Subject: Cargo octocopter for deliveries off the road

Hello,

We are a young company that will supply mountain huts, dam sites and islands by air. We need a battery-electric octocopter that lands, is unloaded through a door and flies home. Three pilot customers are waiting, so the first machines must reach them soon. What they teach us will change details, and broken parts must be replaceable in the field. After that we expect 50 aircraft a year.

It carries 40 kg in a closed box. The largest load is 700 mm long, 500 mm wide and 280 mm high, and one person must be able to slide it out. Fully loaded, it has to hover for 15 minutes. Our permit covers 95 kg at take-off, so the aircraft may weigh 55 kg with its batteries. Our chargers take 14-cell lithium packs, 51.8 V nominal and 58.8 V full.

Landing pads are 5 m across, and the turning rotors must stay inside that circle. Some pads are rough, so keep 250 mm free under the box, and allow for a loaded landing at 3 g. Ready to fly, it may stand 1.2 m high. Between jobs it travels upright in a box truck, in a bay 1.7 m long behind a door 1.6 m wide and 2.3 m high. One person sets it up with one hand tool at most, and nothing may come loose that can be lost in grass.

It works from -15 to 50 °C, with its electronics protected to IP45. If one rotor fails it must still be able to land. It must refuse to start if it has not been set up properly.

Our builder is a light-aircraft and machine shop with machining, sheet metal, welding, composites, printing and electronics assembly, and has the usual suppliers of castings, mouldings, profiles, rubber, springs, heat treatment and coatings.

Please send us a design.

Regards,
Operations

# The design

**What has to be lifted**

1. **Loads.** My mass estimate is 63 kg: packs 16.8, pods with propellers 21.2, arms 9.4, hub 6.5, landing gear 3.2, box 4.3, electrics 1.7. That is 8 kg over the target. I size everything for 63 + 40 = 103 kg, which is 1,010 N or 126 N a rotor. Full thrust is 240 N a rotor, 1.9 times the weight. A 3 g landing puts 1,010 x 3 / 4 = 758 N on each leg.

**Eight discs inside 5 metres**

2. **Rotors in one plane.** Four arms with stacked pairs would be more compact. But two rotors sharing one disc need up to 41% more ideal power (2^1.5 against 2), and the batteries have none to spare. So there are eight arms, with the rotors 1,624 mm from the centre.

3. **48 inch propellers.** Ideal hover power falls with diameter, so 40 inch blades would need 20% more. At 1,219 mm the discs clear each other by 24 mm and sweep 2 x 1,624 + 1,219 = 4,467 mm. The blades are bought, with carbon skins on foam, because they need torsional stiffness at low mass. Each swings on a 10 mm shoulder screw, so it folds.

4. **Direct-drive motors.** Loaded hover takes 7.2 N m at 1,450 rpm, and 2,000 rpm takes 14. The bought frameless set gives 8 lasting and 16 at peak. At 55 rpm/V it could reach 2,850 rpm unloaded on 51.8 V, so no gearbox is needed. Two 17 x 30 x 7 mm bearings stand 34 mm apart. In fast flight I estimate up to 40 N m of tilt at each turn, so each sees 40 / 0.034 = 1.2 kN.

5. **Two packs in parallel.** Two 14-cell packs of 30 Ah hold 3.1 kWh. Hover takes 190 A, or 9.8 kW. Using 80% of the charge gives 48 Ah / 190 A = 15.2 minutes.

**Arms that fold into a truck**

6. **Fold upward.** Folded sideways, an arm would reach 1.2 m beyond its pivot and overrun the bay. It cannot fold down either: pin to pod end is 1.22 m, and the pin is 0.83 m above the ground. Removable arms would be loose parts with power plugs to remake. Folded up, the aircraft is 1,370 x 1,490 mm over the skid pads and 2,055 mm high. A leaf spring on the deck snaps over a tooth and holds each arm upright.

7. **A union nut locks the joint.** Thrust opens the joint at its underside with 240 N x 1.082 m = 260 N m, before the arm's own weight is taken off. A nut pulling evenly all round would act only 12 mm below the cheeks' upper edge: 7 kN x 12 mm = 84 N m, and the joint would gape. So the nut's lip bears on a heel at the bottom alone, 45 mm below that edge, and 7 kN holds 315 N m. That takes about 70 N m on a hook spanner. Friction and feel scatter the pull, and below 5.2 kN the joint gapes at full thrust, where 234 N m remain once the arm's weight is taken off. So the pull must be measured, and the spanner needs a torque stop. The nut stays on the arm, and the same leaf spring drops into one of its 32 notches so that it cannot turn.

8. **Arm tube.** Carbon, 65 x 1.5 mm. Where it leaves its socket it carries 240 N x 0.969 m = 233 N m, which is 50 MPa. A broken tube can't be bonded anew in the field, so spare arms are stocked ready bonded from socket to end plug, with nut and sleeve on, and changed at the hinge pin. The pin sits 0.02 mm tight in 10 mm of fork, at about 80 MPa: 80 x 3.14 x 8 x 10 x 0.15 = 3.0 kN, which a screw clamp and a drift can give.

9. **Refusing to start.** The tightened nut closes a switch under each fork. All eight are in series on the flight controller's arming input, so an open nut or a broken lead bars arming.

**A hub that is a box**

10. **Two plates.** At the bracket's face an arm brings 240 N x 1.204 m = 289 N m. A single 4 mm 7075 plate, 94 mm wide there, would see over 1,100 MPa. Two 2 mm plates 80 mm apart take the same moment as 3.6 kN of push and pull. Eight bent webs and seven posts close the box. I estimate that the upper plate buckles at 2.8 times full thrust, which is to be tested.

**Freight and ground**

11. **Freight hangs on rods.** Carried by the walls, it would depend on the box's welded seams, and one poor weld could drop it. Instead, four M6 rods run from posts under the hub to two aluminium channels under the floor. With half of 40 kg on one rod at 3 g, that is 590 N, or 29 MPa. The rods stand only 270 mm apart along the box, so small, dense freight must be lashed near the middle. The floor's ribs carry the freight across to the channels; walls and roof only enclose. The ribs' stress under small, dense freight at 3 g is still to be calculated. The doorway is 556 x 326 mm, with the sill level with the floor ribs.

12. **Legs.** Carbon tubes, 50 x 1 mm, splay to skids 1,240 mm apart. At the lower plate a hard landing gives 758 N x 0.302 m = 229 N m, or 124 MPa. Each leg is bonded and riveted in its socket, and a broken one is drawn out after drilling the rivet and warming the bond.

**Power, signals and rain**

13. **A fault in one arm stops one rotor.** Two copper rings feed eight plugs. Each arm has its own 80 A fuse, throttle lead and speed controller. Each pack has a 300 A fuse, reached from above with canopy and pack off. Two regulators feed the flight controller by separate leads.

14. **Cables through the fold.** The wires pass under the hinge pin and have 65 mm of slack in the tube, of which the fold takes 45.

15. **Sealing.** A belly cover, foam boots and sponge strips close the hub. Each speed controller lies in a spun pod below its motor, its heat sink's fins standing out through the floor. The motors stay open for cooling, so their windings must be potted, which isn't specified yet.

16. **Canopy screws that stay.** The canopy comes off at each pack change, and four plain thumb screws would come out with it. So each has a 3.8 mm waist behind its last 5 mm of thread, and its hole in the lower plate is tapped as well. The insert in the canopy's lug lies 6 mm above the plate, so the thread leaves it 1 mm before it meets the plate, and the screw hangs there. Only some nine more turns, pulled downward, would bring it out.

**Making 50 a year**

- Plates, webs, trays and copper rings: cut from sheet, the webs and trays then bent. A changed hole pattern needs no tool.
- Root brackets, leg sockets, motor mounts and heat sinks: sawn from extruded profiles, so each starts as one section along its length and is then machined.
- Forks, arm sockets, nuts and motor parts: turned, and milled where they are not round.
- Pod rings and cups: spun, 0.5 mm thick, with rounded bends.
- Canopy, box roof and floor: thermoformed ASA. The box rims have 1 degree of draft, and the canopy's creases are round.
- Pod sleeves: injection moulded, since 400 a year are needed.
- Holders, liners, masts and skid tees: printed PA12.
- Speed controllers, regulators and the bus hub: FR4 boards from the builder's electronics assembly.
- Bought: carbon tubes, blades, motor sets, packs, connectors, flight controller, radio, receivers and fasteners.

**Assembly**

1. Build the motors, then the pods.
2. Bond the tube into its socket, bolt fork to bracket and pin the socket to it. Slide the nut on and tighten it, fit the lock switch, bond the end plug, set both rivets, bond the sleeve on and clamp on the pod.
3. Rivet the webs to the lower plate. Fit leg sockets, hangers, copper rings and arms, then the legs.
4. Lower the equipped upper plate on, then trays, catches and main fuses.
5. Fit skids and pads.
6. Lift the box onto its hangers, run the rods up, and fit rails and door.
7. Test the lock switches with a meter before any propeller is on. With packs and canopy fitted, check that one open nut bars arming, then run the bare motors one by one to see that the right one turns, and the right way. Take the packs out again. Then fit propellers, packs and canopy for the first tethered hover.

**Check against the brief**

- 40 kg payload: thrust is sufficient, but it is missed within the permit. At 95 kg take-off only 32 kg remains.
- 55 kg with batteries: missed, estimated 63 kg. I chose aluminium for plates and joints because they are easily changed after the first flights; carbon plates are the first saving.
- 15 minutes loaded: 15.2 calculated, with no real margin; to be tested. At 50 °C thinner air takes 6% more power and leaves 14.3: missed until the mass comes down (16 at 95 kg). Mountain air and cold packs are not yet counted.
- 14-cell packs: met, 14 x 3.7 = 51.8 V and 14 x 4.2 = 58.8 V full.
- Load of 700 x 500 x 280 mm: met; the box is about 800 mm long inside, and its doorway is 556 x 326 mm.
- 5 m pad: not yet met. 4.47 m fits only if it lands within 0.26 m of the middle, and satellite positioning alone can stray further.
- 1.2 m height: met, 1.04 m.
- Truck bay and door: met, 1.37 x 1.49 x 2.06 m against 1.6 x 1.7 x 2.3 m. The road's jolts on the leaf springs that hold the arms need a sum.
- 250 mm under the box: met, 294 mm below the rod ends.
- 3 g landing: to be tested. The leg's stress is worked out for a push under its foot, but the pads' middles stand 225 mm further along the skid, which also loads skids and tees. That case, and a rough pad that meets two legs first, must be calculated before the test.
- No loose parts: met. Nuts and arms stay attached, and the canopy's four thumb screws hang in the lower plate.
- One person, one tool: a hook spanner is the tool. Tightening eight nuts to 70 N m is work; to be tested. One person can't lift 63 kg out of the truck, so a trolley and ramp must be added.
- One rotor lost: to balance lift, tilt and yaw, the two nearest rotors on each side of it carry about 179 N each, below 240. Their torque rises to 7.2 x 179 / 126 = 10.2 N m, above the lasting 8, so the pilot must land at once. How long hot motors bear this is to be worked out. Control is to be tested.
- Refusal to start: met for an open arm lock and for packs that do not report. Missed for a nut run home by hand but not tightened: it stands almost where a tight one does, so its switch may close. Missed for canopy and box door, which have no switch.
- Field repair: met for propellers and pods, which are screwed and plugged. To be tested for arm tubes, which are changed as ready bonded arms: each lock switch is bonded where its first nut just closes it, so a spare arm's nut may close it too early or not at all. Missed for legs, which must be bonded.
- IP45 and -15 to 50 °C: to be tested. The motors have only 10% of torque in hand in loaded hover, which matters most at 50 °C; their maker must state the lasting torque there.
- First machines soon: not shown. Extrusion dies and the sleeves' mould take time, so the first brackets, leg sockets, motor mounts and heat sinks should be milled and the sleeves printed. Suppliers' dates are still to be asked.

**To be done next**

The model that follows has none of these changes yet. Steps 1 to 5 and all changes, sums and tests still open above hold up its release.

1. Make each lock switch respond to the nut's pull instead of its place, and test it with hand-tight nuts and with the nuts of spare arms.
2. Wire switches at both door latches and all four canopy screws into the arming series. A canopy that only lies in place must not close them, and the door's lead must unplug with the box.
3. Add a camera that guides the landing by a mark on the pad, and test its aim. The box hides the ground below the hub, so the camera's place has to be worked out, and every pad needs its mark.
4. Clamp the legs in their sockets without crushing their 1 mm walls, and test it.
5. Lighten arms and pods too, since the whole hub weighs less than the 8 kg to be saved.

design.py (build123d, millimetres) builds the pieces and their assembly, and ends with product, the parts list, where each made piece names the folder of its shop programs. Its other words: bodies: what moves as one, the first standing still; joins: how the copies of a body hold; joints: a tree, each at 0 in the pose drawn; stops: copies that meet at the end of a range; couples: gears, screws, belts and cables; cables: drawn only; order: each copy with the way it comes from, and how far; show: about six seconds of the product at work; limbs: a latch, tab or flap that bends as part of its piece; carries: the load of its use; yearly: how many are made in a year; spec: the ratings, loads, sizes and flows of such a product; drives: what moves each axis; tools: tool points with their payload; balances: it walks, flies, swims or balances; tolerances: datums, sizes and fits that matter, by piece. Part 1 of 4:

FILE: design.py
"""Heavy-lift cargo octocopter: eight 48 inch rotors on folding arms, 40 kg in a box between two skids."""

import functools
import math

from build123d import *


# ---------------------------------------------------------------- layout
ARMS = 8
FIRST_ARM = 22.5  # degrees from +x; the nose is -y
ROTOR_R = 1624  # hub centre to rotor axis
ARM_Z = 820  # floor to arm axis
PROP_POSE = (-22, 15, -4, 5, -14, 23, -8, 12)
BOND = 0.2  # play of a bonded round seat, on the diameter
LEAD_IN = 0.5
CLEAR = {3: 3.4, 4: 4.5, 5: 5.5, 6: 6.6, 8: 9}  # clearance holes, ISO 273

# ---------------------------------------------------------------- hub: z from the arm axis
HUB_GAP = 80  # between the plates
PLATE_T = 2
DECK_Z = HUB_GAP / 2 + PLATE_T
LOWER_OUTLINE = (411, 451, 36)  # to the main facets, to the corner facets, corner radius
UPPER_OUTLINE = (386, 416, 20)  # its main facets let the canopy's lugs past
RING_INSIDE, PLATE_BOSS_R, SPOKE_W = (335, 328), 60, 22  # windows of the plates: to the brackets, to the shear webs
SPINE_W, CROSS_W, WINDOW_R = 104, 44, 14
WEB_R, WEB_L, WEB_T, WEB_FLANGE, WEB_BEND = 347, 210, 1, 16, 1  # shear webs from bracket to bracket close the hub into a box
WEB_SCREW_R, WEB_PITCH, WEB_WINDOW, RIVET_HOLE, CLINCH_HOLE = 339, 96, 44, 4.1, 5.4
SPACER_D, SPACER_THREAD = 8, 11
SPINE_SPACERS, CROSS_SPACERS = (-160, 0, 160), (129, 226)  # tie the pressed upper plate to the stretched lower one, and carry the packs' middle
BELLY, BELLY_T, BELLY_HOLE = (343, 334), 0.5, 11  # closes the lower plate's windows

# ---------------------------------------------------------------- canopy: rows of z, to the main facets, to the corner facets, corner radius
CANOPY_WALL = 1.5
SKIRT = ((-46, 416, 456, 40), (78, 409, 449, 40), (126, 380, 420, 40))
DOME = (SKIRT[-1], (159, 320, 347, 90), (191, 232, 246, 130), (214, 122, 127, 95), (220, 30, 31, 26))
RIDGES = ((157, 0, 228, 760), (72, 40, 229, 540))  # x, y and z of the crest, its radius
RIDGE_BASE, RIDGE_DEPTH, RIDGE_SWEEP = 110, 34, 53
CREASE_R, CREST_R, BLEND_R = 16, 15, 12  # the sheet needs round creases
CROWN_Z = 224  # the crests are flat here, to stand on while the openings are routed
BROW = (-325, 162, 1500, 11)  # crease across the nose: y and z of its crest, its radius and sweep
GROOVE = (172, -150, 190, 11)  # x, y and z of its root, and its slope
ARCH_W, ARCH_TOP, ARCH_R = 116, 56, 40  # openings for the arms
LUG_R, LUG = 397, (22, 44, 26)  # screw from the centre; depth, width, height
LUG_INSERT, LUG_INSET = 8, 6  # the insert's length, and its height above the lower plate
THUMB_L, THUMB_THREAD, THUMB_WAIST = 16, 5, 3.8  # captive: the thread leaves the insert before it meets the tapped plate, and hangs there
BOOT_X, BOOT_WALL, BOOT_SQUEEZE, BOOT_LAP, BOOT_NOTCH = (412, 432), 5, 1, 2, (427.5, 51)  # foam that closes an arch round its bracket; the notch clears a leg's socket
RIM_SEAL, RIM_SEAL_L = (4.5, 6), (218, 250)  # sponge strip between skirt and lower plate: its section, and its lengths on a main and a corner facet

# ---------------------------------------------------------------- arm root: x along the arm, from the hub centre
BRACKET_X = 420  # face that carries the fork
BRACKET_W, BRACKET_FACE, BRACKET_PAD, BRACKET_WEB, BRACKET_BOSS = 94, 4, 8, 1.6, 10
BRACKET_SCREWS = ((-6, 42), (-6, -42), (-56, 30), (-56, -30))  # from its face
BRACKET_THREAD, BRACKET_PAD_W = 11, 29
DOWELS, DOWEL_D, DOWEL_L = ((-4, 22), (-4, -22)), 4, 8  # ISO 2338 pins that aim the bracket on the lower plate
DOWEL_FITS = (4.02, 4.1)  # in the plate: the first pin places the bracket, the second has room for their distance to scatter
FORK_SCREWS = (64, 62)  # across and up
FLANGE_T, FLANGE_R, FLANGE_BLEND = 6, 5, 2
FORK_RECESS = ((487, 66), (496, 71), 503)  # lightens the threaded ring: two steps as place and diameter, and their end
FORK_PILOT, PILOT_PLAY, FORK_NECK, FORK_BORE = 65, 0.16, 65, 62
ARM_WIRES, ARM_LEAD, RELIEF_T = ((-5, -7), (5, -7)), (0, 1), 2  # y and z of the wires in an arm, and the rubber that grips them
RELIEF_SLIT = (28, 0.4)  # opens to let the plugs through
PACK_CABLE_D, ARM_WIRE_D, FEED_WIRE_D, LEAD_D, UNIT_LEAD_D, COAX_D = 12, 6.5, 2, 3, 4, 2.5
GRIP = 0.9  # a hole in rubber, as a share of the wire that it grips
NOSE_D, FORK_CONE = 77, (480, 495, 75)  # the neck widens under the catch: from, to, diameter
LOCK_THREAD, LOCK_PITCH, THREAD_X = 80, 1.5, (497.5, 508)  # M80 x 1.5 on the fork, run with anti-seize grease
PIN_X, PIN_Z, PIN_D, PIN_L = 512, 12, 8, 65  # fold axis and its ISO 2338 pin
JOINT_X = 542  # where fork and socket meet
SLOT_W, SLOT_PLAY, SLOT_BELOW, SPOT = 55, 0.3, 510, (12, 33)
CHEEK_Z, CHEEK_CUT = 12, 18  # the cheeks' upper corners are cut back at 45 degrees
LUG_T, EYE_R, BUSH_D = 8, 10, 10
SOCKET_D, SOCKET_FLOOR, SOCKET_END, CABLE_BORE = 68, 4, 655, 32
CABLE_BUSH = (27, 35, 1.6)  # lines the socket's bore: its own bore, its head and that head's height
# Thrust would open the fold at its underside, so the collar pulls there alone: on a heel of the socket, 45 mm under the cheeks' top edge. At 70 N m on a hook spanner (DIN 1810 A)
# it pulls with 7 kN, and the cheeks stay shut to 315 N m, against 107 in hover and 234 at full thrust. The pin carries the arm only on the ground.
HEEL_X, HEEL_ANGLE, HEEL_RUN_OUT = 566, 48, 16  # its face; half its arc at the root, and the radius of its flanks
LIP_X, LIP_PLAY, HEEL_PLAY = (564, 578), 0.3, 0.7  # the collar's lip, which bears on the heel
SEAL_X, SEAL_CORD, SEAL_GROOVE, SEAL_DEPTH = 575.25, 2, 2.5, 1.75  # O-ring in the lip, squeezed an eighth
COLLAR_X, COLLAR_STEP, COLLAR_END = 492, 568, 616
COLLAR_D = (94, 88, 82)  # grip rings, body, tail
TAIL_BEAD = (85, 6, 4)  # diameter, width, ramp
GRIP_RING, GRIP_GAP, COLLAR_WALL, TAIL_WALL = 4, 9, 1.3, 1
NOTCHES, NOTCH = 32, (4.5, 3.5)  # in the collar's mouth, for the catch: width and depth; the tight collar is turned on to the next, which adds 2 kN at most
SPANNER_SLOTS, SPANNER_SLOT = 4, (8, 2.9)  # in the second grip ring, for the hook of DIN 1810 A 95-100: width, and depth, which stops short of the body
COLLAR_TRAVEL = 54
CATCH_T, CATCH_LEG, CATCH_TIP, CATCH_HOLE = 0.8, 10, (486, 495, 16), 5.2  # leaf spring on the deck; its tip: from, to, width
TONGUE_W, TONGUE_PLAY = 4, 0.5  # lies in a notch; from its shoulders to the collar's mouth
LOCK_SWITCH, LOCK_BUTTON, LOCK_SWITCH_Z = (10, 24), (8, 6), -44  # under the fork's neck: diameter and length of its body, and of its button, which spans a notch
SADDLE_X, SADDLE_WALL = (464, 479), 1.5
LOCK_LEAD_D, LOCK_LEAD_Z, LEAD_BUSH_D = 2, -37.4, 3  # its lead enters the hub by a bush under the fork's flange
TOOTH, TOOTH_PLAY, CATCH_PRESSED = (36.5, 10, 2), 0.3, 2.8  # on the socket's face: inner radius, width, height; degrees that a thumb bends the catch down
TOOTH_ROOM = (16, 1)  # a recess round the tooth, so that the catch lies at its root: width and depth
TUBE_D, TUBE_WALL, TUBE_L = 65, 1.5, 940
BLIND_RIVET = (4, 8, 1.3, 6)  # clocks each bonded end of the tube: diameter, head, its height, length
SOCKET_RIVET_X = LIP_X[1] + COLLAR_TRAVEL + BLIND_RIVET[1] / 2  # its head stops the opened collar

# ---------------------------------------------------------------- pod: x from the rotor axis, z from the arm axis
TUBE_END = JOINT_X + SOCKET_FLOOR + TUBE_L - ROTOR_R
PLUG_IN, PLUG_STOP, PLUG_CONE, PLUG_WALL, PLUG_RIVET = 55, 2, 12, 1.2, 28
SPIGOT_D, SPIGOT_WALL = 40, 2
SLEEVE_X, SLEEVE_STEP, SLEEVE_END = -236, -136, -112
SLEEVE_D, SLEEVE_NECK, SLEEVE_WALL, SLEEVE_RIBS, SLEEVE_RIB = 82, 60, 1.3, 6, 1.2
SLEEVE_BEAD = (86, 9)  # at its mouth: diameter, width
CLAMP_X, CLAMP_AF, CLAMP_NECK, CLAMP_FILLET = (-84, -54), 46, 20, 6.5
EAR_W, EAR_DROP, SLIT, PINCH_Z, PINCH_X = CLAMP_NECK, 35, 2, -29.5, (-77, -61)
LOCATOR_X, LOCATOR_D, LOCATOR_BOSS = sum(CLAMP_X) / 2, 4, (12, 27)  # the screw whose tip keeps the pod upright, and its boss's width and reach
MOTOR_Z = 47  # the motor's foot
SKIN = 0.5  # spun ring and cup
DECK_TOP, DECK_T, DECK_NOSE_T, DECK_STEP = MOTOR_Z - SKIN, 13, 8, (-8, 2)  # the mount's platform thins beyond the motor's axis
DECK_R, DECK_W, BEAM_W, DECK_HEEL = 31, 92, 46, -66
DECK_POCKET, DECK_FLOOR, POCKET_R = (-35, 26, 24), 2, 4.5  # middle, length, width
POSTS, POST_EAR = (54, 82), (9, 6.5)  # the posts hang on ears beside the beam: their pitch; an ear's width and thickness
POST_L, POST_AF, POST_STUD, POST_THREAD = 75, 5.5, 6, 8
PAD_T, PAD_SQUEEZE, BOARD_SPACER = 1.5, 0.3, (3.2, 6, 6)  # the ceramic-filled pad (3 W/mK) insulates the board's back; bore, diameter and length of the spacers that set its squeeze
SINK, FINS, FIN = (66, DECK_W, 1.6), 8, (58, 1.2, 15, 8)  # the heat sink's flanges; a fin's length, thickness, height and pitch
SINK_TOP_W, SINK_H = 68, SINK[2] + BOARD_SPACER[2] - PAD_T + PAD_SQUEEZE  # its raised middle holds the board 7.6 off the cup's floor
LINER_Y, LINER_T, LINER_WALL, LINER_PLAY = (-60, 84), 0.8, 1.2, 0.2  # insulates floor and flanges under all five terminals
SINK_WINDOW, DRAIN = (59, 64, 3.5), (-70, 0.9)  # the fins stand out through the cup's floor; place and diameter of its drain
ESC_X, ESC_W, ESC_MIDDLE, BOARD_T = (-66, 72), 64, -10, 1.6  # speed controller, which lies across the pod
ESC_SCREWS = [(ESC_MIDDLE + x * POSTS[1] / 2, y * POSTS[0] / 2) for x in (-1, 1) for y in (-1, 1)]
ESC_Z = DECK_TOP - POST_EAR[1] - POST_L - BOARD_T  # its back
ESC_SUPPLY, ESC_SIGNAL, ESC_PHASE_X = ((-60, 5.5), (-60, -5.5)), (52, -27), 65  # XT90, JST GH and three bullet sockets
ESC_PLUG_H, BULLET_H, SUPPLY_HOLE_D, BULLET_HOLE_D = 30, 22, 4.8, 4.4  # with their plugs in
ESC_TAIL = 1.5
PHASE_X, PHASE_Y, PHASE_D, LEAD_HOLE_D = 65, (-18, 0, 18), 4.5, 7
GROMMET = (14, 54, 2)
NOTCH_SEAL, POD_SEAL_D = (54, 25.5, 10), 6  # foam behind the cup's notch: width, top, thickness; sponge cord on the cup's rim
POD_D, POD_EDGE, CUP_RIM = 220, 6, 27
CUP_Z = ESC_Z - BOARD_SPACER[2] - SINK[2]  # inside of its floor
RING_TOP_R, RING_KNEE, RING_RIM, RING_PLAY, RING_BEND = 86, 29, 21, 0.4, POD_SEAL_D / 2
NOTCH_W = SPIGOT_D + 1

# ---------------------------------------------------------------- motor: z from the arm axis
MOTOR_SCREWS_R, FOOT_D, FOOT_BOSS = 25, 60, 10  # four M5
PILOT_D, PILOT_L = 34, 3
BEARING_BORE, BEARING_D, BEARING_W, INNER_RING, OUTER_RING = 17, 30, 7, 21.2, 21.7  # 6903, C3
BEARING_Z, BEARING_SEATS = (50.5, 84.5), (29.985, 30.02)  # the lower one is pressed in, the upper one is bonded where its spring has set it
WAVE_SPRING, WAVE_T, WAVES, WAVE_SQUEEZE = (24, 29.5, 1.5), 0.3, 3, 0.2  # under the upper one: bore, diameter, fitted height
BASE_BORE, BASE_HUB_R, BASE_SPOKE, BASE_RIM, BASE_FILLET = 27, 18, 4, 2, 4.5
STATOR_ID, STATOR_D, STATOR_Z, STATOR_H, SLOTS = 116, 154, 59, 10, 36
COIL = (62, 74.5, 8, 4)  # from and to radius, width, overhang
MAGNETS, MAGNET, BACK_IRON, AIR_GAP = 42, (3, 9.4), 2, 0.8
MAGNET_RING_D = STATOR_D + 2 * (AIR_GAP + MAGNET[0] + BACK_IRON)
BELL_D, BELL_Z, BELL_TOP, BELL_ROOF, BELL_EDGE = 168, 50, 95, 1.5, 1
BELL_HUB_D, BELL_HUB_Z, BELL_CONE = 48, 103, 3
BOSS_D, BOSS_H, BOSS_PLAY = 26, 10, 0.08  # on the bell's hub: it makes the shaft's seat long enough for the rotor's tilting moment, and centres the propeller; the press fit takes half the play
VENTS, VENT_R, VENT_SPOKE, VENT_FILLET = 6, (27, 68), 10, 4.5
SHAFT_SEAT, SHAFT_PRESS, SHAFT_HEAD, SHAFT_HEAD_H = 20, 0.06, 22, 2
SHAFT_BORE, SHAFT_MOUTH, SHAFT_FLOOR = 13, 15, 8  # the bore is wider within the boss
SPACER_TUBE_D, RETAINER_D, RETAINER_T = 20, 20.5, 2.5

# ---------------------------------------------------------------- propeller
PROP_D, PROP_PITCH = 1219, 445  # 48 x 17.5 inch
PIVOT_R, PIVOT_D, PIVOT_L = 45, 10, 20  # ISO 7379; its shoulder ends 1 mm inside the hub, so that the nut sets the friction
PIVOT_THREAD, PIVOT_HEAD, PIVOT_KEY = (8, 1.25, 13), (16, 7), (5, 4.2)  # diameter, pitch and length; diameter and height; across flats and depth
NUT_WASHER = (8.4, 16, 1.6)  # ISO 7089
PROP_SCREWS = (24, 30)
CLAMP_W, CLAMP_END_R, HUB_T, CAP_T, CAP_WINDOW = 40, 14, 7, 3, 16
WASHER_BORE, WASHER_D, WASHER_T = 10.5, 2 * CLAMP_END_R, 1  # as wide as the clamp's ends, since the blade's lift bears on their rims
ROOT_W, ROOT_T, ROOT_L = 40, 9, 24
BLOCK_L, BLOCK_H = 2 * PIVOT_R - ROOT_W - 0.2, ROOT_T + 2 * WASHER_T
BLOCK_POST, BLOCK_POST_R = 9.5, 4  # the centre block is four posts, one round each screw: their width and corner
BLOCK_NOSE = (11, 2)  # each tapers to the stop of a blade: over this length, to this width
BLADE_Z = BELL_HUB_Z + HUB_T + WASHER_T + ROOT_T / 2
# radius, leading and trailing edge from the blade's axis, thickness, share of the full pitch
BLADE = ((PIVOT_R + ROOT_L, 20, 20, ROOT_T, 0), (95, 22, 26, 9, 0.15), (130, 28, 56, 9.5, 0.45), (170, 34, 88, 10, 0.75), (215, 37, 98, 10, 1),
         (285, 36, 88, 9, 1), (365, 33, 70, 7.5, 1), (445, 30, 52, 6, 1), (525, 26, 34, 4.4, 1), (580, 23, 22, 3.2, 1), (600, 18, 17, 2.6, 1), (PROP_D / 2, 6, 9, 1.8, 1))
FOIL = ((0, 0.3), (0.07, 0.66), (0.2, 0.94), (0.4, 1), (0.7, 0.62), (1, 0.1))  # share of the chord, share of the thickness
CAMBER, BLADE_LAND = 0.05, 1

# ---------------------------------------------------------------- landing gear: in the product's frame
GEAR_D, GEAR_WALL = 50, 1
SKID_X, SKID_L = 620, 1460
FOAM_D, FOAM_L, FOAM_EDGE, FOAM_END, DIMPLE = 130, 280, 18, 15, (34, 4)
FOAM_WALL, FOAM_CELLS, FOAM_CELL = 12, 5, (21, 36, 48)  # a pad is two cored halves, bonded round the skid; the first cell's place, a cell's length and pitch
LEG_TOP = Vector(351, 242, ARM_Z - HUB_GAP / 2)  # where its axis meets the lower plate
LEG_FOOT = Vector(SKID_X, 380, FOAM_D / 2)
LEG_TILT = (LEG_TOP - LEG_FOOT).get_angle(Vector(0, 0, 1))
LEG_RAKE = (LEG_TOP - LEG_FOOT).get_angle(Vector(0, -1, 0))  # to the skid
LEG_L, LEG_SEAT = 810, 32  # the tube ends this far from the skid's axis
LEG_SOCKET_WALL, LOBE_Y, LOBE, LOBE_SHIFT = 1.7, 31, (16, 10), 2.5
LEG_BELOW = (LEG_TOP - LEG_FOOT).length - LEG_SEAT  # of a leg, under the lower plate
LEG_IN, LEG_SHOULDER, LEG_RIVET = LEG_L - LEG_BELOW, 0.8, 40  # a leg is bonded in a bored seat, stands on its shoulder, and is riveted so far up
TEE_D, TEE_L, TEE_H, TEE_PLAY = 58, 90, 92, 0.3
TEE_EAR, TEE_SCREW_Z, TEE_SCREW_Y = (14, 16, 39), -33, (-30, 30)  # width, length, drop
NECK_SLIT = 45  # the neck clamps the leg with a third ear

# ---------------------------------------------------------------- cargo box: z from its underside
BOX_Z, BOX_H = 310, 400
BOX_W, BOX_L, BOX_R = 686, 836, 23  # over the wall panels
RIM_H, RIM_EDGE, RIM_DRAFT = 27, 7, 1
ROOF_T, FLOOR_T, PANEL_T, TRIM_T, TRIM_LEG, PANEL_SHORT = 1.2, 2, 1, 1.5, 22, 10
TRIM_GAP = 0.5  # to the rims of floor and roof
FLOOR_RIBS, FLOOR_RIB, RIB_R = 7, (644, 74, 25, 110), 12  # length, width, height, pitch
LASHINGS, LASHING_D = [(x, y) for x in (-270, 270) for y in (-275, -165, 165, 275)], 9  # a cord under a rib ties the freight down, and the floor drains
DOOR, DOORWAY, DOOR_R, DOOR_SWING = (592, 340), (556, 326), 10, 188
DOORWAY_Z, DOOR_Z = RIM_H + (DOORWAY[1] - BOX_H) / 2, RIM_H + 1 + (DOOR[1] - BOX_H) / 2  # from the box's middle: the sill is level with the ribs' tops, so that freight slides out
THRESHOLD, THRESHOLD_WALL, THRESHOLD_Y = (640, 10, FLOOR_RIB[2]), 1, 405  # a tube that carries it over the sill
PULL, PULL_X = (80, 12, 24, 4), -262  # length, width, height, thickness
STIFFENER, STIFFENER_WALL = (530, 20, 15), 1.2  # box sections inside the door, from hinge to latch
UPRIGHT_L, UPRIGHTS = 344, (165, 110)  # the same section on the walls, from the middle of a side and of the front
HINGE_L, HINGE_LEAF, HINGE_T, KNUCKLE_D = 320, 21, 1.5, 6
HINGE_AT = Vector(DOOR[0] / 2 + 1, BOX_L / 2 + TRIM_T + KNUCKLE_D / 2, BOX_Z + BOX_H / 2)
LATCH_X, LATCH_Z, LATCH_BAR = -309, (-100, 100), 30
RAIL, RAIL_WALL = (500, 20, 10), 2  # two channels under the floor carry the freight
HANGERS = [(x, y) for x in (-326, 326) for y in (-135, 135)]  # M6
HANGER_D, HANGER_SPIGOT, HANGER_THREAD = 14, (10, 6), 19  # the long spigot locates the roof by a grommet, which slides 1 mm on it as the box shrinks in the cold
GROMMET_WALL, GROMMET_LIPS = 1.5, (1.5, 1)  # of a grommet in a sheet; its lips above and below
HANGER_Z, ROOF_HOLE = BOX_Z + BOX_H + GROMMET_LIPS[0] - HANGER_SPIGOT[1], HANGER_SPIGOT[0] + 2 * GROMMET_WALL
HANGER_L, ROD_WASHER = ARM_Z - DECK_Z - HANGER_Z, (6.4, 18, 1.6)  # ISO 7093: a jam nut draws it onto the spigot, metal to metal, which locks the rod and shuts the roof in
ROD_D, ROD_L, ROD_IN, ROD_THREADS = 6, 425, 14, (20, 26)  # tie rods from the hangers to the rails: how far they enter, their threads below and above
ROD_FLATS = (4, 5)  # on the lower tip, for a spanner: across, length

# ---------------------------------------------------------------- batteries, distributor and avionics: z from the arm axis
PACK, PACK_X = (142, 300, 100), CROSS_SPACERS[0]
TRAY, TRAY_T, TRAY_BEND = (150, 716, 26), 1, 1
TRAY_WINDOWS = ((-275, 96, 54), (-96, 104, 104), (0, 104, 56), (96, 104, 104), (275, 96, 54))  # y, width, length; with the pack out, its fuse and terminals lie open under the fourth
PACK_PAD, PACK_PAD_X, PACK_PLAY = (16, 290, 5), 61, 3  # foam strips under a pack, and its room at each end
PACK_Z = TRAY_T + PACK_PAD[2]
STRAP_Y, STRAP_W, STRAP_T = (-70, 70), 25, 1.2
STOP, STOP_LEAD_IN, STOP_SCREW = (70, 3, 16), (8, 14), (30, 27)  # its face: width, thickness, height; the ramp above it; its two screws
PACK_PLUG, PACK_PLUG_Y, POLE_PITCH, POCKET_H = (44, 21, 30), 222, 21, 20  # QS13
DATA_PLUG, DATA_PLUG_Y = (18, 10, 22), 190  # the pack's CAN lead
BUS_Z, BUS_PITCH, BUS_T = -19, 11, 2  # the rings lie an XT90's pole pitch apart
BUS_R, BUS_SCREW_R, BUS_TAB, BUS_TAP_R = (40, 56), 25, (20, 11), 48  # tabs: for the feed, for a screw
BUS_TURN, SCREW_TURNS, TAP_TURNS = 45, (0, 45), (82, 98)  # both rings' feed tabs lie one above the other on this diagonal; from there to the plus and minus screw tabs, and to the taps
XT90, XT90_PIN = (20, 10, 21), (4.5, 6)
HOLDER_D, HOLDER_T, HOLDER_BOSS, HOLDER_SCREW_R = 66, 3, 10, 22
FUSE_PITCH, FUSE_BLADE, FUSE_BODY = 50.8, (68, 16, 1.5), (29, 19, 11)  # MEGA fuse
FUSE_POST_D, NUT_POCKET = 19, (13.3, 9.5)
FUSE_AT, RETURN_AT, TAB_KNEE = (108, -23), (135, 0), 72  # along and across that diagonal: the fuse's inner bolt, the minus bolt, and where the plus tab turns aside
FUSE_END = (FUSE_AT[0] + FUSE_PITCH, FUSE_AT[1])
LUG_TURNS = (45, 30)  # plus and minus leave side by side
BLOCK_START, BLOCK_ROOM, BLOCK_WALL, BLOCK_FLOOR = 94, 12, 1.2, 1.5  # a terminal block: where it takes over from the hood, and its room round a bolt
BLOCK_SCREWS, LID_SCREWS, LID_BOSS = ((108, 0), (166, 0)), ((150, -39), (136, 17)), 8
LUG_PALM, LUG_BARREL = (17, 3), (13, 12, 36)  # width and thickness; diameter, from and to
HOOD_Z, HOOD_WALL, HOOD_ROOM = (-30, 3), 1, 1.5  # its rim and its ceiling; room round the live metal
ARM_FUSE, ARM_FUSE_R, ARM_FUSE_LEAD = (70, 24, 22), 175, 14  # its holder, its middle, the height of its leads
FEED_FUSE, FEED_FUSE_R = (32, 12, 10), 140  # on a spoke, under a tray's window
SENSOR, SENSOR_AT, SENSOR_BORE = (16, 32, 48), 48, 18  # from the plus lug's bolt
# 120 g on four stiff bobbins: 110 Hz sideways and 240 Hz upright, above the rotors (18 to 33 Hz) and their blades (35 to 67 Hz), which the controller's notch filters follow
CONTROLLER, DAMPER, DAMPER_AT = (64, 90, 26), (12, 10), (48, 72)
RADIO, RADIO_Y, CRYPTO, CRYPTO_Y = (72, 104, 28), -225, (56, 50, 16), -115
STANDOFF_L = 8
BUS_BOARD, BUS_BOARD_Y = (60, 84), 112
SIDE_SOCKETS = [(x, (k - 2.5) * 11) for x in (21, -21) for k in range(6)]  # on each side: two arms, receiver, current sensor, two arms
ARM_SOCKETS = (4, 5, 11, 10, 7, 6, 0, 1)  # which of them each arm takes
UNIT_SOCKETS = {"radio": (-14, -36), "throttles": (0, -36), "encryption": (14, -36), "locks": (-7.5, -27), "bus": (7.5, -27)}
HUB_INLETS = ((-8, 34), (8, 34))
SIGNAL_SOCKET_H, POWER_SOCKET_H = 4.3, 9.9  # JST GH; Molex Micro-Fit, CLIK-Mate and XT30
REGULATOR, REGULATOR_Y = (88, 44), (200, 262)
REGULATOR_IN, REGULATOR_OUT, REGULATOR_OWN = (-26, -15), (2, -15), (23, -15)  # XT30 from the busbars, Micro-Fit to the bus hub, CLIK-Mate to the flight controller
BOARD_EDGE = 4.5  # screw from a board's edges
CABLE_SLOT = (40, 10, 80)  # x, width, length: beside the bus hub
FEED_HOLES, COAX_HOLES, PLUG_HOLE_D = [(REGULATOR_IN[0] - 4, y - 32) for y in REGULATOR_Y], [(x, -298) for x in (24, -24)], 14  # wide enough for the leads' plugs
MAST_X, MAST_H, MAST_TOP, MAST_FOOT, MAST_SCREW = 262, 96, 50, (42, 24, 10), 14
MAST, MAST_WALL, MAST_WINDOW = (14, 20), 1.6, 16  # the receiver's plug leaves by a window above the foot
RECEIVER, ANTENNA, ANTENNA_Z = (60, 16), (6, 18, 70), 18
SWITCH_AT, SWITCH, SWITCH_BUSH = (385, WEB_PITCH / 2), (13, 16), (8, 7)  # beside the box, where a hand reaches it; diameter and length of its body, and of its M8 x 0.75 bush

BOTTOM = (Align.CENTER, Align.CENTER, Align.MIN)
TOP = (Align.CENTER, Align.CENTER, Align.MAX)


def polar(radius, angle):
    return radius * math.cos(math.radians(angle)), radius * math.sin(math.radians(angle))


def grid(across, along):
    return [(sx * across / 2, sy * along / 2) for sx in (-1, 1) for sy in (-1, 1)]


def board_screws(size):
    return grid(size[0] - 2 * BOARD_EDGE, size[1] - 2 * BOARD_EDGE)


def half_section(outside, inside, axis=Axis.Z):
    """The sketch of a turned piece; both lines are (place along the axis, radius), in the same direction."""
    points = [*outside, *reversed(inside)]
    corners = [(s, 0, r) if axis == Axis.X else (r, 0, s) for s, r in points]
    return Face(Wire.make_polygon(corners))


def octagon(half, diagonal, corner):
    """A square with cut and rounded corners."""
    short = diagonal * math.sqrt(2) - half
    with BuildSketch(mode=Mode.PRIVATE) as outline:
        Polygon((half, -short), (half, short), (short, half), (-short, half), (-half, short), (-half, -short), (-short, -half), (short, -half), align=None)
        fillet(outline.vertices(), corner)
    return outline.sketch


ARM_ANGLES = [FIRST_ARM + k * 360 / ARMS for k in range(ARMS)]
QUARTERS = ((1, 1), (-1, 1), (-1, -1), (1, -1))
PLATE_SCREWS = [tuple(Vector(BRACKET_X + x, y).rotate(Axis.Z, a))[:2] for a in ARM_ANGLES for x, y in BRACKET_SCREWS]
DOWEL_HOLES = [[tuple(Vector(BRACKET_X + x, y).rotate(Axis.Z, a))[:2] for a in ARM_ANGLES] for x, y in DOWELS]
WEB_ANGLES = [a - FIRST_ARM for a in ARM_ANGLES]
WEB_HOLES = [(WEB_SCREW_R, k * WEB_PITCH) for k in (-1, 0, 1)]
WEB_SCREWS = [tuple(Vector(place).rotate(Axis.Z, a))[:2] for a in WEB_ANGLES for place in WEB_HOLES]
SPACERS = [(0, y) for y in SPINE_SPACERS] + [(side * x, 0) for side in (1, -1) for x in CROSS_SPACERS]
LUGS = [polar(LUG_R, a) for a in (0, 90, 180, 270)]
MOTOR_SCREWS = [polar(MOTOR_SCREWS_R, a) for a in (45, 135, 225, 315)]
HOLDER_SCREWS = [polar(HOLDER_SCREW_R, a) for a in (157.5, 337.5)]
TERMINAL_SCREWS = [tuple(Vector(place).rotate(Axis.Z, BUS_TURN + half))[:2] for half in (0, 180) for place in BLOCK_SCREWS]
LEG_SEATS = [Pos(sx * LEG_TOP.X, sy * LEG_TOP.Y) * Rot(0, 0, math.degrees(math.atan2(sy * (LEG_FOOT - LEG_TOP).Y, sx * (LEG_FOOT - LEG_TOP).X))) for sx, sy in QUARTERS]
LEG_LEAN = HUB_GAP * math.tan(math.radians(LEG_TILT))
LOBE_SCREWS = ([(-LOBE_SHIFT, y) for y in (-LOBE_Y, LOBE_Y)], [(LOBE_SHIFT - LEG_LEAN, y) for y in (-LOBE_Y, LOBE_Y)])  # below, above
LEG_SCREWS = [[tuple((seat * Pos(*p)).position)[:2] for seat in LEG_SEATS for p in end] for end in LOBE_SCREWS]
UNDER_TRAY = lambda places: [(x - PACK_X, y) for x, y in places if abs(x - PACK_X) < TRAY[0] / 2 and abs(y) < TRAY[1] / 2]
STOP_Y = PACK[1] / 2 + PACK_PLAY
STOP_SCREWS = [(x * STOP_SCREW[0], y * (STOP_Y + STOP_SCREW[1])) for y in (1, -1) for x in (-1, 1)]
STANDOFFS = [(x, y + at) for size, at in ((BUS_BOARD, BUS_BOARD_Y), *((REGULATOR, y) for y in REGULATOR_Y)) for x, y in board_screws(size)]
UNIT_SCREWS = [(x, y + at) for size, at in ((RADIO, RADIO_Y), (CRYPTO, CRYPTO_Y)) for x, y in board_screws(size)[::3]]
MAST_SCREWS = [(x + d, 0) for x in (MAST_X, -MAST_X) for d in (-MAST_SCREW, MAST_SCREW)]


# ================================================================ hub
def sixteen_sides(to_brackets, to_webs):
    with BuildSketch(mode=Mode.PRIVATE) as outline:
        RegularPolygon(to_brackets, ARMS, major_radius=False)
        RegularPolygon(to_webs, ARMS, major_radius=False, rotation=FIRST_ARM, mode=Mode.INTERSECT)
    return outline.sketch


def lower_plate_blank():
    """As the laser leaves it."""
    with BuildSketch(mode=Mode.PRIVATE) as blank:
        add(octagon(*LOWER_OUTLINE))
        with BuildSketch(mode=Mode.PRIVATE) as windows:
            add(sixteen_sides(*RING_INSIDE))
            Circle(PLATE_BOSS_R, mode=Mode.SUBTRACT)
            with PolarLocations(WEB_R / 2, ARMS):
                Rectangle(WEB_R, SPOKE_W, mode=Mode.SUBTRACT)
            fillet(windows.vertices(), WINDOW_R)
        add(windows.sketch, mode=Mode.SUBTRACT)
        with Locations(*LEG_SEATS):
            SlotOverall(GEAR_D / math.cos(math.radians(LEG_TILT)) + 4, GEAR_D + 1, mode=Mode.SUBTRACT)
        for places, d in ((PLATE_SCREWS + SPACERS + LEG_SCREWS[0], CLEAR[5]), (WEB_SCREWS, RIVET_HOLE), (HANGERS, CLEAR[6]), (HOLDER_SCREWS + TERMINAL_SCREWS, 4), ([SWITCH_AT], SWITCH_BUSH[0] + 0.3)):
            with Locations(*places):
                Circle(d / 2, mode=Mode.SUBTRACT)
    return blank.sketch


def make_lower_plate():
    with BuildPart() as plate:
        extrude(lower_plate_blank(), PLATE_T, dir=(0, 0, 1))
        for places, d in (*zip(DOWEL_HOLES, DOWEL_FITS), (LUGS, 5)):  # the last are tapped M5, to keep the canopy's screws
            with Locations(*places):
                Hole(d / 2)
    return plate.part


def make_upper_plate():
    with BuildPart() as plate:
        with BuildSketch():
            add(octagon(*UPPER_OUTLINE))
            RegularPolygon(BRACKET_X, ARMS, major_radius=False, mode=Mode.INTERSECT)
            with PolarLocations(BRACKET_X, ARMS, FIRST_ARM):  # an ear over each bracket
                Rectangle(BRACKET_W / 2, BRACKET_W, align=(Align.MAX, Align.CENTER))
            with BuildSketch(mode=Mode.PRIVATE) as windows:
                add(sixteen_sides(*RING_INSIDE))
                Rectangle(SPINE_W, 2 * WEB_R, mode=Mode.SUBTRACT)
                Rectangle(2 * WEB_R, CROSS_W, mode=Mode.SUBTRACT)
                fillet(windows.vertices(), WINDOW_R)
            add(windows.sketch, mode=Mode.SUBTRACT)
            with Locations((-CABLE_SLOT[0], BUS_BOARD_Y), (CABLE_SLOT[0], BUS_BOARD_Y)):
                SlotOverall(CABLE_SLOT[2], CABLE_SLOT[1], rotation=90, mode=Mode.SUBTRACT)
            for places, d in ((PLATE_SCREWS + SPACERS + LEG_SCREWS[1], CLEAR[5]), (WEB_SCREWS, CLEAR[4]), (grid(*DAMPER_AT) + UNIT_SCREWS, CLEAR[3]), (STANDOFFS, 4.2), (MAST_SCREWS, 4),
                              (FEED_HOLES + COAX_HOLES, PLUG_HOLE_D)):
                with Locations(*places):
                    Circle(d / 2, mode=Mode.SUBTRACT)
        extrude(amount=PLATE_T)
    return plate.part


def make_shear_web():
    """A channel with its back at x = 0 and its flanges toward the hub's centre: riveted below, clinch nuts above."""
    with BuildPart() as web:
        with BuildSketch(Plane.XZ):
            RectangleRounded(2 * WEB_FLANGE, HUB_GAP, WEB_BEND + WEB_T, align=(Align.MAX, Align.CENTER))
            with Locations((-WEB_FLANGE, 0)):
                RectangleRounded(2 * (WEB_FLANGE - WEB_T), HUB_GAP - 2 * WEB_T, WEB_BEND, mode=Mode.SUBTRACT)
                Rectangle(WEB_FLANGE, HUB_GAP, align=(Align.MAX, Align.CENTER), mode=Mode.SUBTRACT)
        extrude(amount=WEB_L / 2, both=True)
        with Locations(*[(x - WEB_R, y) for x, y in WEB_HOLES]):
            Cylinder(RIVET_HOLE / 2, HUB_GAP, align=TOP, mode=Mode.SUBTRACT)
            Cylinder(CLINCH_HOLE / 2, HUB_GAP, align=BOTTOM, mode=Mode.SUBTRACT)
        with Locations(Plane.YZ):
            with GridLocations(WEB_PITCH, 0, 2, 1):
                Hole(WEB_WINDOW / 2, 2 * WEB_T)
    return web.part


def make_belly_cover():
    with BuildPart() as cover:
        with BuildSketch():
            add(sixteen_sides(*BELLY))
            with Locations(*SPACERS, *HOLDER_SCREWS, *TERMINAL_SCREWS):
                Circle(BELLY_HOLE / 2, mode=Mode.SUBTRACT)
        extrude(amount=BELLY_T)
    return cover.part


def pillar(outside, thread, depth):
    """A round post, tapped at both ends."""
    length = outside[-1][0]
    with BuildPart() as post:
        revolve(half_section(outside, [(0, 0), (length, 0)]))
        Cylinder(thread / 2, depth, align=BOTTOM, mode=Mode.SUBTRACT)
        with Locations((0, 0, length)):
            Hole(thread / 2, depth)
    return post.part


def spacer_profile():
    r = SPACER_D / 2
    return [(0, r - LEAD_IN), (LEAD_IN, r), (HUB_GAP - LEAD_IN, r), (HUB_GAP, r - LEAD_IN)]


def make_hub_spacer():
    return pillar(spacer_profile(), 5, SPACER_THREAD)


def bracket_section():
    """The extruded profile, seen from above: a face with two pads, two webs and four screw bosses."""
    with BuildSketch(mode=Mode.PRIVATE) as section:
        Rectangle(BRACKET_FACE, BRACKET_W - BRACKET_BOSS, align=(Align.MAX, Align.CENTER))
        for side, front, rear in ((1, *BRACKET_SCREWS[::2]), (-1, *BRACKET_SCREWS[1::2])):
            with Locations((-BRACKET_PAD / 2, side * (BRACKET_W - BRACKET_PAD_W) / 2)):
                RectangleRounded(BRACKET_PAD, BRACKET_PAD_W, 1)
            with Locations(front, rear):
                Circle(BRACKET_BOSS / 2)
            web = Vector(rear) - Vector(front)
            with Locations(Vector(front) + web / 2):
                Rectangle(web.length, BRACKET_WEB, rotation=math.degrees(math.atan2(web.Y, web.X)))
    return section.sketch


def make_root_bracket():
    with BuildPart() as bracket:
        extrude(bracket_section(), HUB_GAP / 2, both=True, dir=(0, 0, 1))
        with Locations(Plane.YZ):
            Hole(FORK_PILOT / 2, BRACKET_PAD + 1)
            with GridLocations(*FORK_SCREWS, 2, 2):
                Hole(2.5, BRACKET_PAD)
            with Locations((0, LOCK_LEAD_Z)):
                Hole(LEAD_BUSH_D / 2, BRACKET_PAD)
        for end in (-1, 1):
            with Locations(*[(x, y, end * (HUB_GAP - BRACKET_THREAD) / 2) for x, y in BRACKET_SCREWS]):
                Cylinder(2.5, BRACKET_THREAD, mode=Mode.SUBTRACT)
        with Locations(*[(x, y, -HUB_GAP / 2) for x, y in DOWELS]):
            Cylinder(DOWEL_D / 2 - 0.01, DOWEL_L, align=BOTTOM, mode=Mode.SUBTRACT)
    return bracket.part


# ================================================================ canopy
def moved_in(rows, wall):
    """The same rows, a wall further in."""
    normals = [Vector(b[0] - a[0], a[1] - b[1]).normalized() for a, b in zip(rows, rows[1:])]
    mitres = [(a + b) / (1 + a.dot(b)) for a, b in zip([normals[0], *normals], [*normals, Vector(0, 1)])]
    return [(z - wall * m.Y, half - wall * m.X, diagonal - wall * m.X, corner - wall * m.X) for (z, half, diagonal, corner), m in zip(rows, mitres)]


def vee(width, height, radius, wall):
    """A triangle in the XZ plane with its rounded point at the origin, moved toward its base by a wall."""
    with BuildSketch(Plane.XZ, mode=Mode.PRIVATE) as section:
        tip = wall * math.hypot(1, 2 * height / width) * math.copysign(1, height)
        Polygon((0, tip), (width / 2, tip + height), (-width / 2, tip + height), align=None)
        fillet(section.vertices().sort_by_distance((0, tip))[0], radius - wall)
    return section.sketch.face()


@functools.cache
def canopy_body(wall):
    """The canopy as a solid lump; with a wall, the room inside it."""
    rows = moved_in([*SKIRT, *DOME[1:]], wall)
    rows[0] = (SKIRT[0][0], *rows[0][1:])
    sections = [Pos(0, 0, z) * octagon(*sizes) for z, *sizes in rows]
    ridges = []
    for side in (-1, 1):
        for x, y, z, radius in RIDGES:
            axis = Axis((0, y, z - radius), (1, 0, 0))
            ridge = Pos(side * x, y, z) * vee(RIDGE_BASE, -RIDGE_DEPTH, CREST_R, wall)
            ridges.append(Solid.revolve(ridge.rotate(axis, -RIDGE_SWEEP / 2), RIDGE_SWEEP, axis))
    y, z, radius, sweep = BROW
    axis = Axis((0, y, z - radius), (0, 1, 0))
    brow = Pos(0, y, z) * Rot(0, 0, 90) * vee(36, -15, CREST_R, wall)
    ridges.append(Solid.revolve(brow.rotate(axis, -sweep / 2), sweep, axis))
    x, y, z, slope = GROOVE
    groove = Pos(0, -190, 0) * vee(60, 30, BLEND_R, -wall)
    with BuildPart(mode=Mode.PRIVATE) as body:
        loft(sections[:len(SKIRT)], ruled=True)
        add(Solid.make_loft([section.wire() for section in sections[len(SKIRT) - 1:]]))
        for level, *_ in rows[1:len(SKIRT)]:
            fillet(body.edges().filter_by(Plane.XY).filter_by_position(Axis.Z, level - 0.1, level + 0.1), CREASE_R - wall)
        add(ridges)
        fillet(body.edges(Select.NEW), BLEND_R + wall)
        add([Pos(side * x, y, z) * Rot(slope, 0, 0) * Solid.extrude(groove, (0, 380, 0)) for side in (-1, 1)], mode=Mode.SUBTRACT)
        fillet(body.edges(Select.NEW), BLEND_R - wall)
        with Locations((0, 0, CROWN_Z - wall)):
            Box(2 * SKIRT[0][1], 2 * SKIRT[0][1], RIDGE_DEPTH, align=BOTTOM, mode=Mode.SUBTRACT)
        fillet(body.edges(Select.NEW), BLEND_R - wall)
    return body.part


def arch(x, margin=0):
    """The opening for an arm that lies along x."""
    with BuildSketch(Plane.YZ.offset(x), mode=Mode.PRIVATE) as opening:
        with Locations((0, ARCH_TOP - 100)):
            RectangleRounded(ARCH_W + 2 * margin, 200 + 2 * margin, ARCH_R + margin)
    return opening.sketch.face()


def make_canopy():
    outside, inside = (canopy_body(wall).faces().sort_by(Axis.Z) for wall in (0, CANOPY_WALL))
    rim = Face(outside[0].outer_wire(), [inside[0].outer_wire()])
    with BuildPart() as canopy:
        add(Solid(Shell([rim, *outside[1:], *inside[1:]])).fix())
        extrude([arch(BRACKET_X - 30).rotate(Axis.Z, angle) for angle in ARM_ANGLES], 110, mode=Mode.SUBTRACT)
    return canopy.part


def make_canopy_lug():
    """Bonded inside the skirt; its origin is where the screw enters."""
    (z0, half0, *_), (z1, half1, *_) = SKIRT[:2]
    back = lambda z: half0 + (half1 - half0) * (z - HUB_GAP / 2 - z0) / (z1 - z0) - CANOPY_WALL - LUG_R - 0.05
    depth, width, height = LUG
    top = LUG_INSET + LUG_INSERT
    with BuildPart() as lug:
        with BuildSketch(Plane.XZ):
            Polygon((-depth / 3, 0), (back(0), 0), (back(height), height), (back(height) - 3, height), (back(height) - 3, top + 4), (8, top), (-depth / 3, top), align=None)
        extrude(amount=width / 2, both=True)
        Cylinder(CLEAR[5] / 2, top, align=BOTTOM, mode=Mode.SUBTRACT)
        with Locations((0, 0, LUG_INSET)):
            Cylinder(3, LUG_INSERT, align=BOTTOM, mode=Mode.SUBTRACT)
    return lug.part


def make_arch_boot_right():
    """From the hub's centre, for an arm that has the main facet on its right. The skirt presses on its front edge."""
    ahead = (Align.MIN, Align.CENTER, Align.MAX)
    with BuildPart(mode=Mode.PRIVATE) as skirt:
        loft([Pos(0, 0, z) * Rot(0, 0, -FIRST_ARM) * octagon(*sizes) for z, *sizes in moved_in(SKIRT, CANOPY_WALL - BOOT_SQUEEZE)[:2]], ruled=True)
    with BuildPart() as boot:
        extrude(arch(BOOT_X[0], BOOT_WALL), ARCH_W, dir=(1, 0, 0))
        add(skirt.part, mode=Mode.INTERSECT)
        extrude(arch(BOOT_X[1]), ARCH_W, dir=(1, 0, 0), mode=Mode.SUBTRACT)
        with Locations((BOOT_X[0], 0, DECK_Z + CATCH_T)):
            Box(ARCH_W, BRACKET_W - 2 * BOOT_LAP, 2 * HUB_GAP, align=ahead, mode=Mode.SUBTRACT)
        with Locations((BOOT_X[0], 0, -HUB_GAP / 2)):
            Box(ARCH_W, 2 * ARCH_W, HUB_GAP, align=ahead, mode=Mode.SUBTRACT)
        with Locations((BRACKET_X, -BRACKET_W / 2), BOOT_NOTCH):
            Box(ARCH_W, ARCH_W, 2 * HUB_GAP, align=(Align.MAX, Align.MIN, Align.CENTER), mode=Mode.SUBTRACT)
    return boot.part


def make_arch_boot_left():
    with BuildPart() as boot:
        add(mirror(make_arch_boot_right(), Plane.XZ, mode=Mode.PRIVATE))
    return boot.part


# ================================================================ arm root
def fork_profile():
    """From the bracket's face."""
    tip, c = JOINT_X - BRACKET_X, LEAD_IN
    foot, knee, start, end = (x - BRACKET_X for x in (*FORK_CONE[:2], *THREAD_X))
    flange, pilot, neck, screw, nose = math.hypot(*FORK_SCREWS) / 2 + FLANGE_R, (FORK_PILOT - PILOT_PLAY) / 2, FORK_NECK / 2, LOCK_THREAD / 2, NOSE_D / 2
    outside = [(-BRACKET_FACE, pilot - c), (c - BRACKET_FACE, pilot), (0, pilot), (0, flange), (FLANGE_T, flange), (FLANGE_T, neck + FLANGE_BLEND), (FLANGE_T + FLANGE_BLEND, neck),
               (foot, neck), (knee, FORK_CONE[2] / 2), (start, screw), (end, screw), (end + screw - nose, nose), (tip - 1, nose), (tip, nose - 1)]
    (near, narrow), (step, wide) = ((x - BRACKET_X, d / 2) for x, d in FORK_RECESS[:2])
    far, bore = FORK_RECESS[2] - BRACKET_X, FORK_BORE / 2
    return outside, [(-BRACKET_FACE, bore), (near, bore), (near, narrow), (step, narrow), (step, wide), (far, wide), (far, bore), (tip, bore)]


def flange_outline():
    with BuildSketch(mode=Mode.PRIVATE) as outline:
        RectangleRounded(*(size + 2 * FLANGE_R - 0.4 for size in FORK_SCREWS), FLANGE_R)
    return outline.sketch


def make_hinge_fork():
    tip, pin = JOINT_X - BRACKET_X, PIN_X - BRACKET_X
    with BuildPart() as fork:
        revolve(half_section(*fork_profile(), Axis.X), Axis.X)
        with BuildSketch(Plane.YZ):
            Circle(NOSE_D)
            add(flange_outline(), mode=Mode.SUBTRACT)
            with GridLocations(*FORK_SCREWS, 2, 2):
                Circle(CLEAR[5] / 2)
        extrude(amount=FLANGE_T, mode=Mode.SUBTRACT)
        with Locations((pin - EYE_R, 0, 0)):  # the slot's end stops the folded arm
            Box(tip, SLOT_W, NOSE_D, align=(Align.MIN, Align.CENTER, Align.MIN), mode=Mode.SUBTRACT)
        with Locations((SLOT_BELOW - BRACKET_X, 0, 0)):
            Box(tip, SLOT_W, NOSE_D, align=(Align.MIN, Align.CENTER, Align.MAX), mode=Mode.SUBTRACT)
        with BuildSketch(Plane.XZ):
            Polygon((tip, CHEEK_Z), (tip, CHEEK_Z + CHEEK_CUT), (tip - CHEEK_CUT, CHEEK_Z + CHEEK_CUT), align=None)
        extrude(amount=NOSE_D, both=True, mode=Mode.SUBTRACT)
        with Locations(Plane.XZ):
            with Locations((pin, PIN_Z, 0)):
                Cylinder(PIN_D / 2 - 0.01, NOSE_D, mode=Mode.SUBTRACT)
            with Locations((pin, PIN_Z, SPOT[1])):
                Cylinder(SPOT[0] / 2, 10, align=BOTTOM, mode=Mode.SUBTRACT)
    return fork.part

def socket_profile():
    """From the joint's face; the stub before it becomes the two lugs and the tooth, the land behind it the heel."""
    length, stub, heel = SOCKET_END - JOINT_X, PIN_X - EYE_R - JOINT_X, HEEL_X - JOINT_X
    r, rim, bore, c = SOCKET_D / 2, NOSE_D / 2, (TUBE_D + BOND) / 2, LEAD_IN
    outside = [(stub, rim), (heel - c, rim), (heel, rim - c), (heel, r), (length - c, r), (length, r - c)]
    return outside, [(stub, CABLE_BORE / 2), (SOCKET_FLOOR, CABLE_BORE / 2), (SOCKET_FLOOR, bore), (length - c, bore), (length, bore + c)]


def make_arm_socket():
    pin, reach = PIN_X - JOINT_X, JOINT_X - PIN_X + EYE_R
    with BuildPart(mode=Mode.PRIVATE) as lugs:
        with BuildSketch(Plane.XZ):
            with Locations((pin, PIN_Z)):
                Circle(EYE_R)
                Rectangle(-pin, 2 * EYE_R, align=(Align.MIN, Align.CENTER))
                Circle(BUSH_D / 2 - 0.01, mode=Mode.SUBTRACT)
        extrude(amount=(SLOT_W - SLOT_PLAY) / 2, both=True)
        Box(3 * reach, SLOT_W - SLOT_PLAY - 2 * LUG_T, SOCKET_D, mode=Mode.SUBTRACT)
    with BuildPart(mode=Mode.PRIVATE) as waste:
        Box(reach, NOSE_D, NOSE_D, align=(Align.MAX, Align.CENTER, Align.CENTER))
        add(lugs.part, mode=Mode.SUBTRACT)
        with Locations((0, 0, TOOTH[0])):
            Box(TOOTH[2], TOOTH[1], EYE_R, align=(Align.MAX, Align.CENTER, Align.MIN), mode=Mode.SUBTRACT)
    with BuildPart() as socket:
        revolve(half_section(*socket_profile(), Axis.X), Axis.X)
        add(waste.part, mode=Mode.SUBTRACT)
        with BuildSketch(Plane.YZ):
            with Locations((0, TOOTH[0] + EYE_R / 2)):
                RectangleRounded(TOOTH[1] + 2 * TOOTH_ROOM[0], EYE_R + 2 * TOOTH_ROOM[0], TOOTH_ROOM[0])
                Rectangle(TOOTH[1], EYE_R, mode=Mode.SUBTRACT)
        extrude(amount=TOOTH_ROOM[1], mode=Mode.SUBTRACT)
        with BuildSketch(Plane.YZ.offset(SOCKET_FLOOR)):  # the land is cut away but for the heel
            with BuildLine(mode=Mode.PRIVATE):
                relief = CenterArc((0, 0), SOCKET_D / 2 + HEEL_RUN_OUT, HEEL_ANGLE - 90, 360 - 2 * HEEL_ANGLE)
            SlotArc(relief, 2 * HEEL_RUN_OUT)
        extrude(amount=HEEL_X - JOINT_X - SOCKET_FLOOR, mode=Mode.SUBTRACT)
        with Locations(Plane.XZ):
            with Locations((SOCKET_RIVET_X - JOINT_X, 0, 0)):
                Cylinder(RIVET_HOLE / 2, SOCKET_D, align=BOTTOM, mode=Mode.SUBTRACT)
    return socket.part


def collar_profile():
    """From its mouth."""
    ring, body, tail = (d / 2 for d in COLLAR_D)
    step, end, thread_end, seal, heel, near, far = (x - COLLAR_X for x in (COLLAR_STEP, COLLAR_END, THREAD_X[1], SEAL_X, HEEL_X, *LIP_X))
    bead, bead_start, ramp = TAIL_BEAD[0] / 2, end - TAIL_BEAD[1], TAIL_BEAD[2]
    grip, c, g = 2 * GRIP_RING + GRIP_GAP, LEAD_IN, SEAL_GROOVE / 2
    screw, wide, mouth, lip, groove = LOCK_THREAD / 2, body - COLLAR_WALL, NOSE_D / 2 + HEEL_PLAY, (SOCKET_D + LIP_PLAY) / 2, SOCKET_D / 2 + SEAL_DEPTH
    outside = [(0, ring - c), (c, ring), (GRIP_RING, ring), (GRIP_RING, body), (GRIP_RING + GRIP_GAP, body), (GRIP_RING + GRIP_GAP, ring), (grip - c, ring), (grip, ring - c),
               (grip, body), (step - 1, body), (step + 2, tail), (bead_start - ramp, tail), (bead_start, bead), (end - c, bead), (end, bead - c)]
    inside = [(0, screw + c), (GRIP_RING, screw + c), (GRIP_RING + c, screw), (thread_end, screw), (thread_end, wide), (near, wide), (near, mouth),
              (heel, mouth), (heel, lip + c), (heel + c, lip), (seal - g, lip), (seal - g, groove), (seal + g, groove), (seal + g, lip), (far, lip),
              (far, tail - TAIL_WALL), (bead_start - ramp, tail - TAIL_WALL), (bead_start, bead - TAIL_WALL), (end, bead - TAIL_WALL)]
    return outside, inside


def make_lock_collar():
    with BuildPart() as collar:
        revolve(half_section(*collar_profile(), Axis.X), Axis.X)
        with BuildSketch(Plane.YZ):
            with PolarLocations(COLLAR_D[1] / 2, NOTCHES):
                Rectangle(COLLAR_D[0] - SOCKET_D, NOTCH[0])
        extrude(amount=NOTCH[1], mode=Mode.SUBTRACT)
        with BuildSketch(Plane.YZ.offset(GRIP_RING + GRIP_GAP)):
            with PolarLocations(COLLAR_D[0] / 2, SPANNER_SLOTS):
                Rectangle(2 * SPANNER_SLOT[1], SPANNER_SLOT[0])
        extrude(amount=GRIP_RING, mode=Mode.SUBTRACT)
    return collar.part


def make_arm_catch():
    """From the bracket's face. Its tongue lies in a notch of the tightened collar; its window snaps over the folded socket's tooth. A thumb on it frees either."""
    start, end, width = CATCH_TIP
    near, far = PIN_X + PIN_Z - NOSE_D / 2 - 1, PIN_X + PIN_Z - TOOTH[0] + TOOTH_PLAY
    with BuildPart() as catch:
        with BuildSketch():
            for eye in BRACKET_SCREWS[:2]:
                leg = Vector(start - BRACKET_X, 0) - Vector(eye)
                with Locations(Vector(eye) + leg / 2):
                    SlotCenterToCenter(leg.length, CATCH_LEG, rotation=math.degrees(math.atan2(leg.Y, leg.X)))
            with Locations((start - BRACKET_X, 0)):
                RectangleRounded(2 * (COLLAR_X - TONGUE_PLAY - start), width, 1)
                RectangleRounded(2 * (end - start), TONGUE_W, 0.5)
            with Locations((far - BRACKET_X, 0)):
                RectangleRounded(far - near, TOOTH[1] + 2 * TOOTH_PLAY, 0.5, align=(Align.MAX, Align.CENTER), mode=Mode.SUBTRACT)
            with Locations(*BRACKET_SCREWS[:2]):
                Circle(CATCH_HOLE / 2, mode=Mode.SUBTRACT)
        extrude(amount=CATCH_T)
    return catch.part


def make_switch_saddle():
    """From the arm's axis. Bonded under the fork's neck; the switch is bonded into it where the tightened collar has just closed it."""
    outer = LOCK_SWITCH[0] + 2 * SADDLE_WALL
    with BuildPart() as saddle:
        with BuildSketch(Plane.YZ):
            with Locations((0, LOCK_SWITCH_Z)):
                Circle(outer / 2)
                Rectangle(outer, -LOCK_SWITCH_Z, align=(Align.CENTER, Align.MIN))
                Circle((LOCK_SWITCH[0] + BOND) / 2, mode=Mode.SUBTRACT)
            Circle(FORK_NECK / 2 + 0.03, mode=Mode.SUBTRACT)
        extrude(amount=SADDLE_X[1] - SADDLE_X[0])
    return saddle.part


def wire_grommet(bore):
    """Shuts a bore and grips the arm's wires."""
    with BuildPart() as relief:
        with BuildSketch():
            Circle(bore / 2)
            for places, d in ((ARM_WIRES, ARM_WIRE_D), ([ARM_LEAD], LEAD_D)):
                with Locations(*places):
                    Circle(GRIP * d / 2, mode=Mode.SUBTRACT)
            with Locations((0, ARM_WIRES[0][1])):
                Rectangle(*RELIEF_SLIT, mode=Mode.SUBTRACT)
                Rectangle(RELIEF_SLIT[1], ARM_LEAD[1] - ARM_WIRES[0][1], align=(Align.CENTER, Align.MIN), mode=Mode.SUBTRACT)
        extrude(amount=RELIEF_T)
    return relief.part


def make_strain_relief_grommet():
    return wire_grommet(FORK_BORE)


def make_pod_grommet():
    return wire_grommet(SPIGOT_D - 2 * SPIGOT_WALL)


# ================================================================ pod
def plug_profile():
    """From the tube's end."""
    r, spigot, c = TUBE_D / 2 - TUBE_WALL - BOND / 2, SPIGOT_D / 2 - 0.02, LEAD_IN
    knee, end = PLUG_STOP + PLUG_CONE, CLAMP_X[1] - TUBE_END
    bore = SPIGOT_D / 2 - SPIGOT_WALL
    outside = [(-PLUG_IN, r - c), (c - PLUG_IN, r), (0, r), (0, TUBE_D / 2), (PLUG_STOP, TUBE_D / 2), (knee, spigot), (end - c, spigot), (end, spigot - c)]
    return outside, [(-PLUG_IN, r - PLUG_WALL), (PLUG_STOP - 1, r - PLUG_WALL), (knee - 2, bore), (end - c, bore), (end, bore + c)]


def make_end_plug():
    with BuildPart() as plug:
        revolve(half_section(*plug_profile(), Axis.X), Axis.X)
        with Locations(Plane.XZ):
            with Locations((LOCATOR_X - TUBE_END, 0, 0)):
                Cylinder(LOCATOR_D / 2 + 0.05, SPIGOT_D, align=BOTTOM, mode=Mode.SUBTRACT)
            with Locations((-PLUG_RIVET, 0, 0)):
                Cylinder(RIVET_HOLE / 2, TUBE_D, align=BOTTOM, mode=Mode.SUBTRACT)
    return plug.part
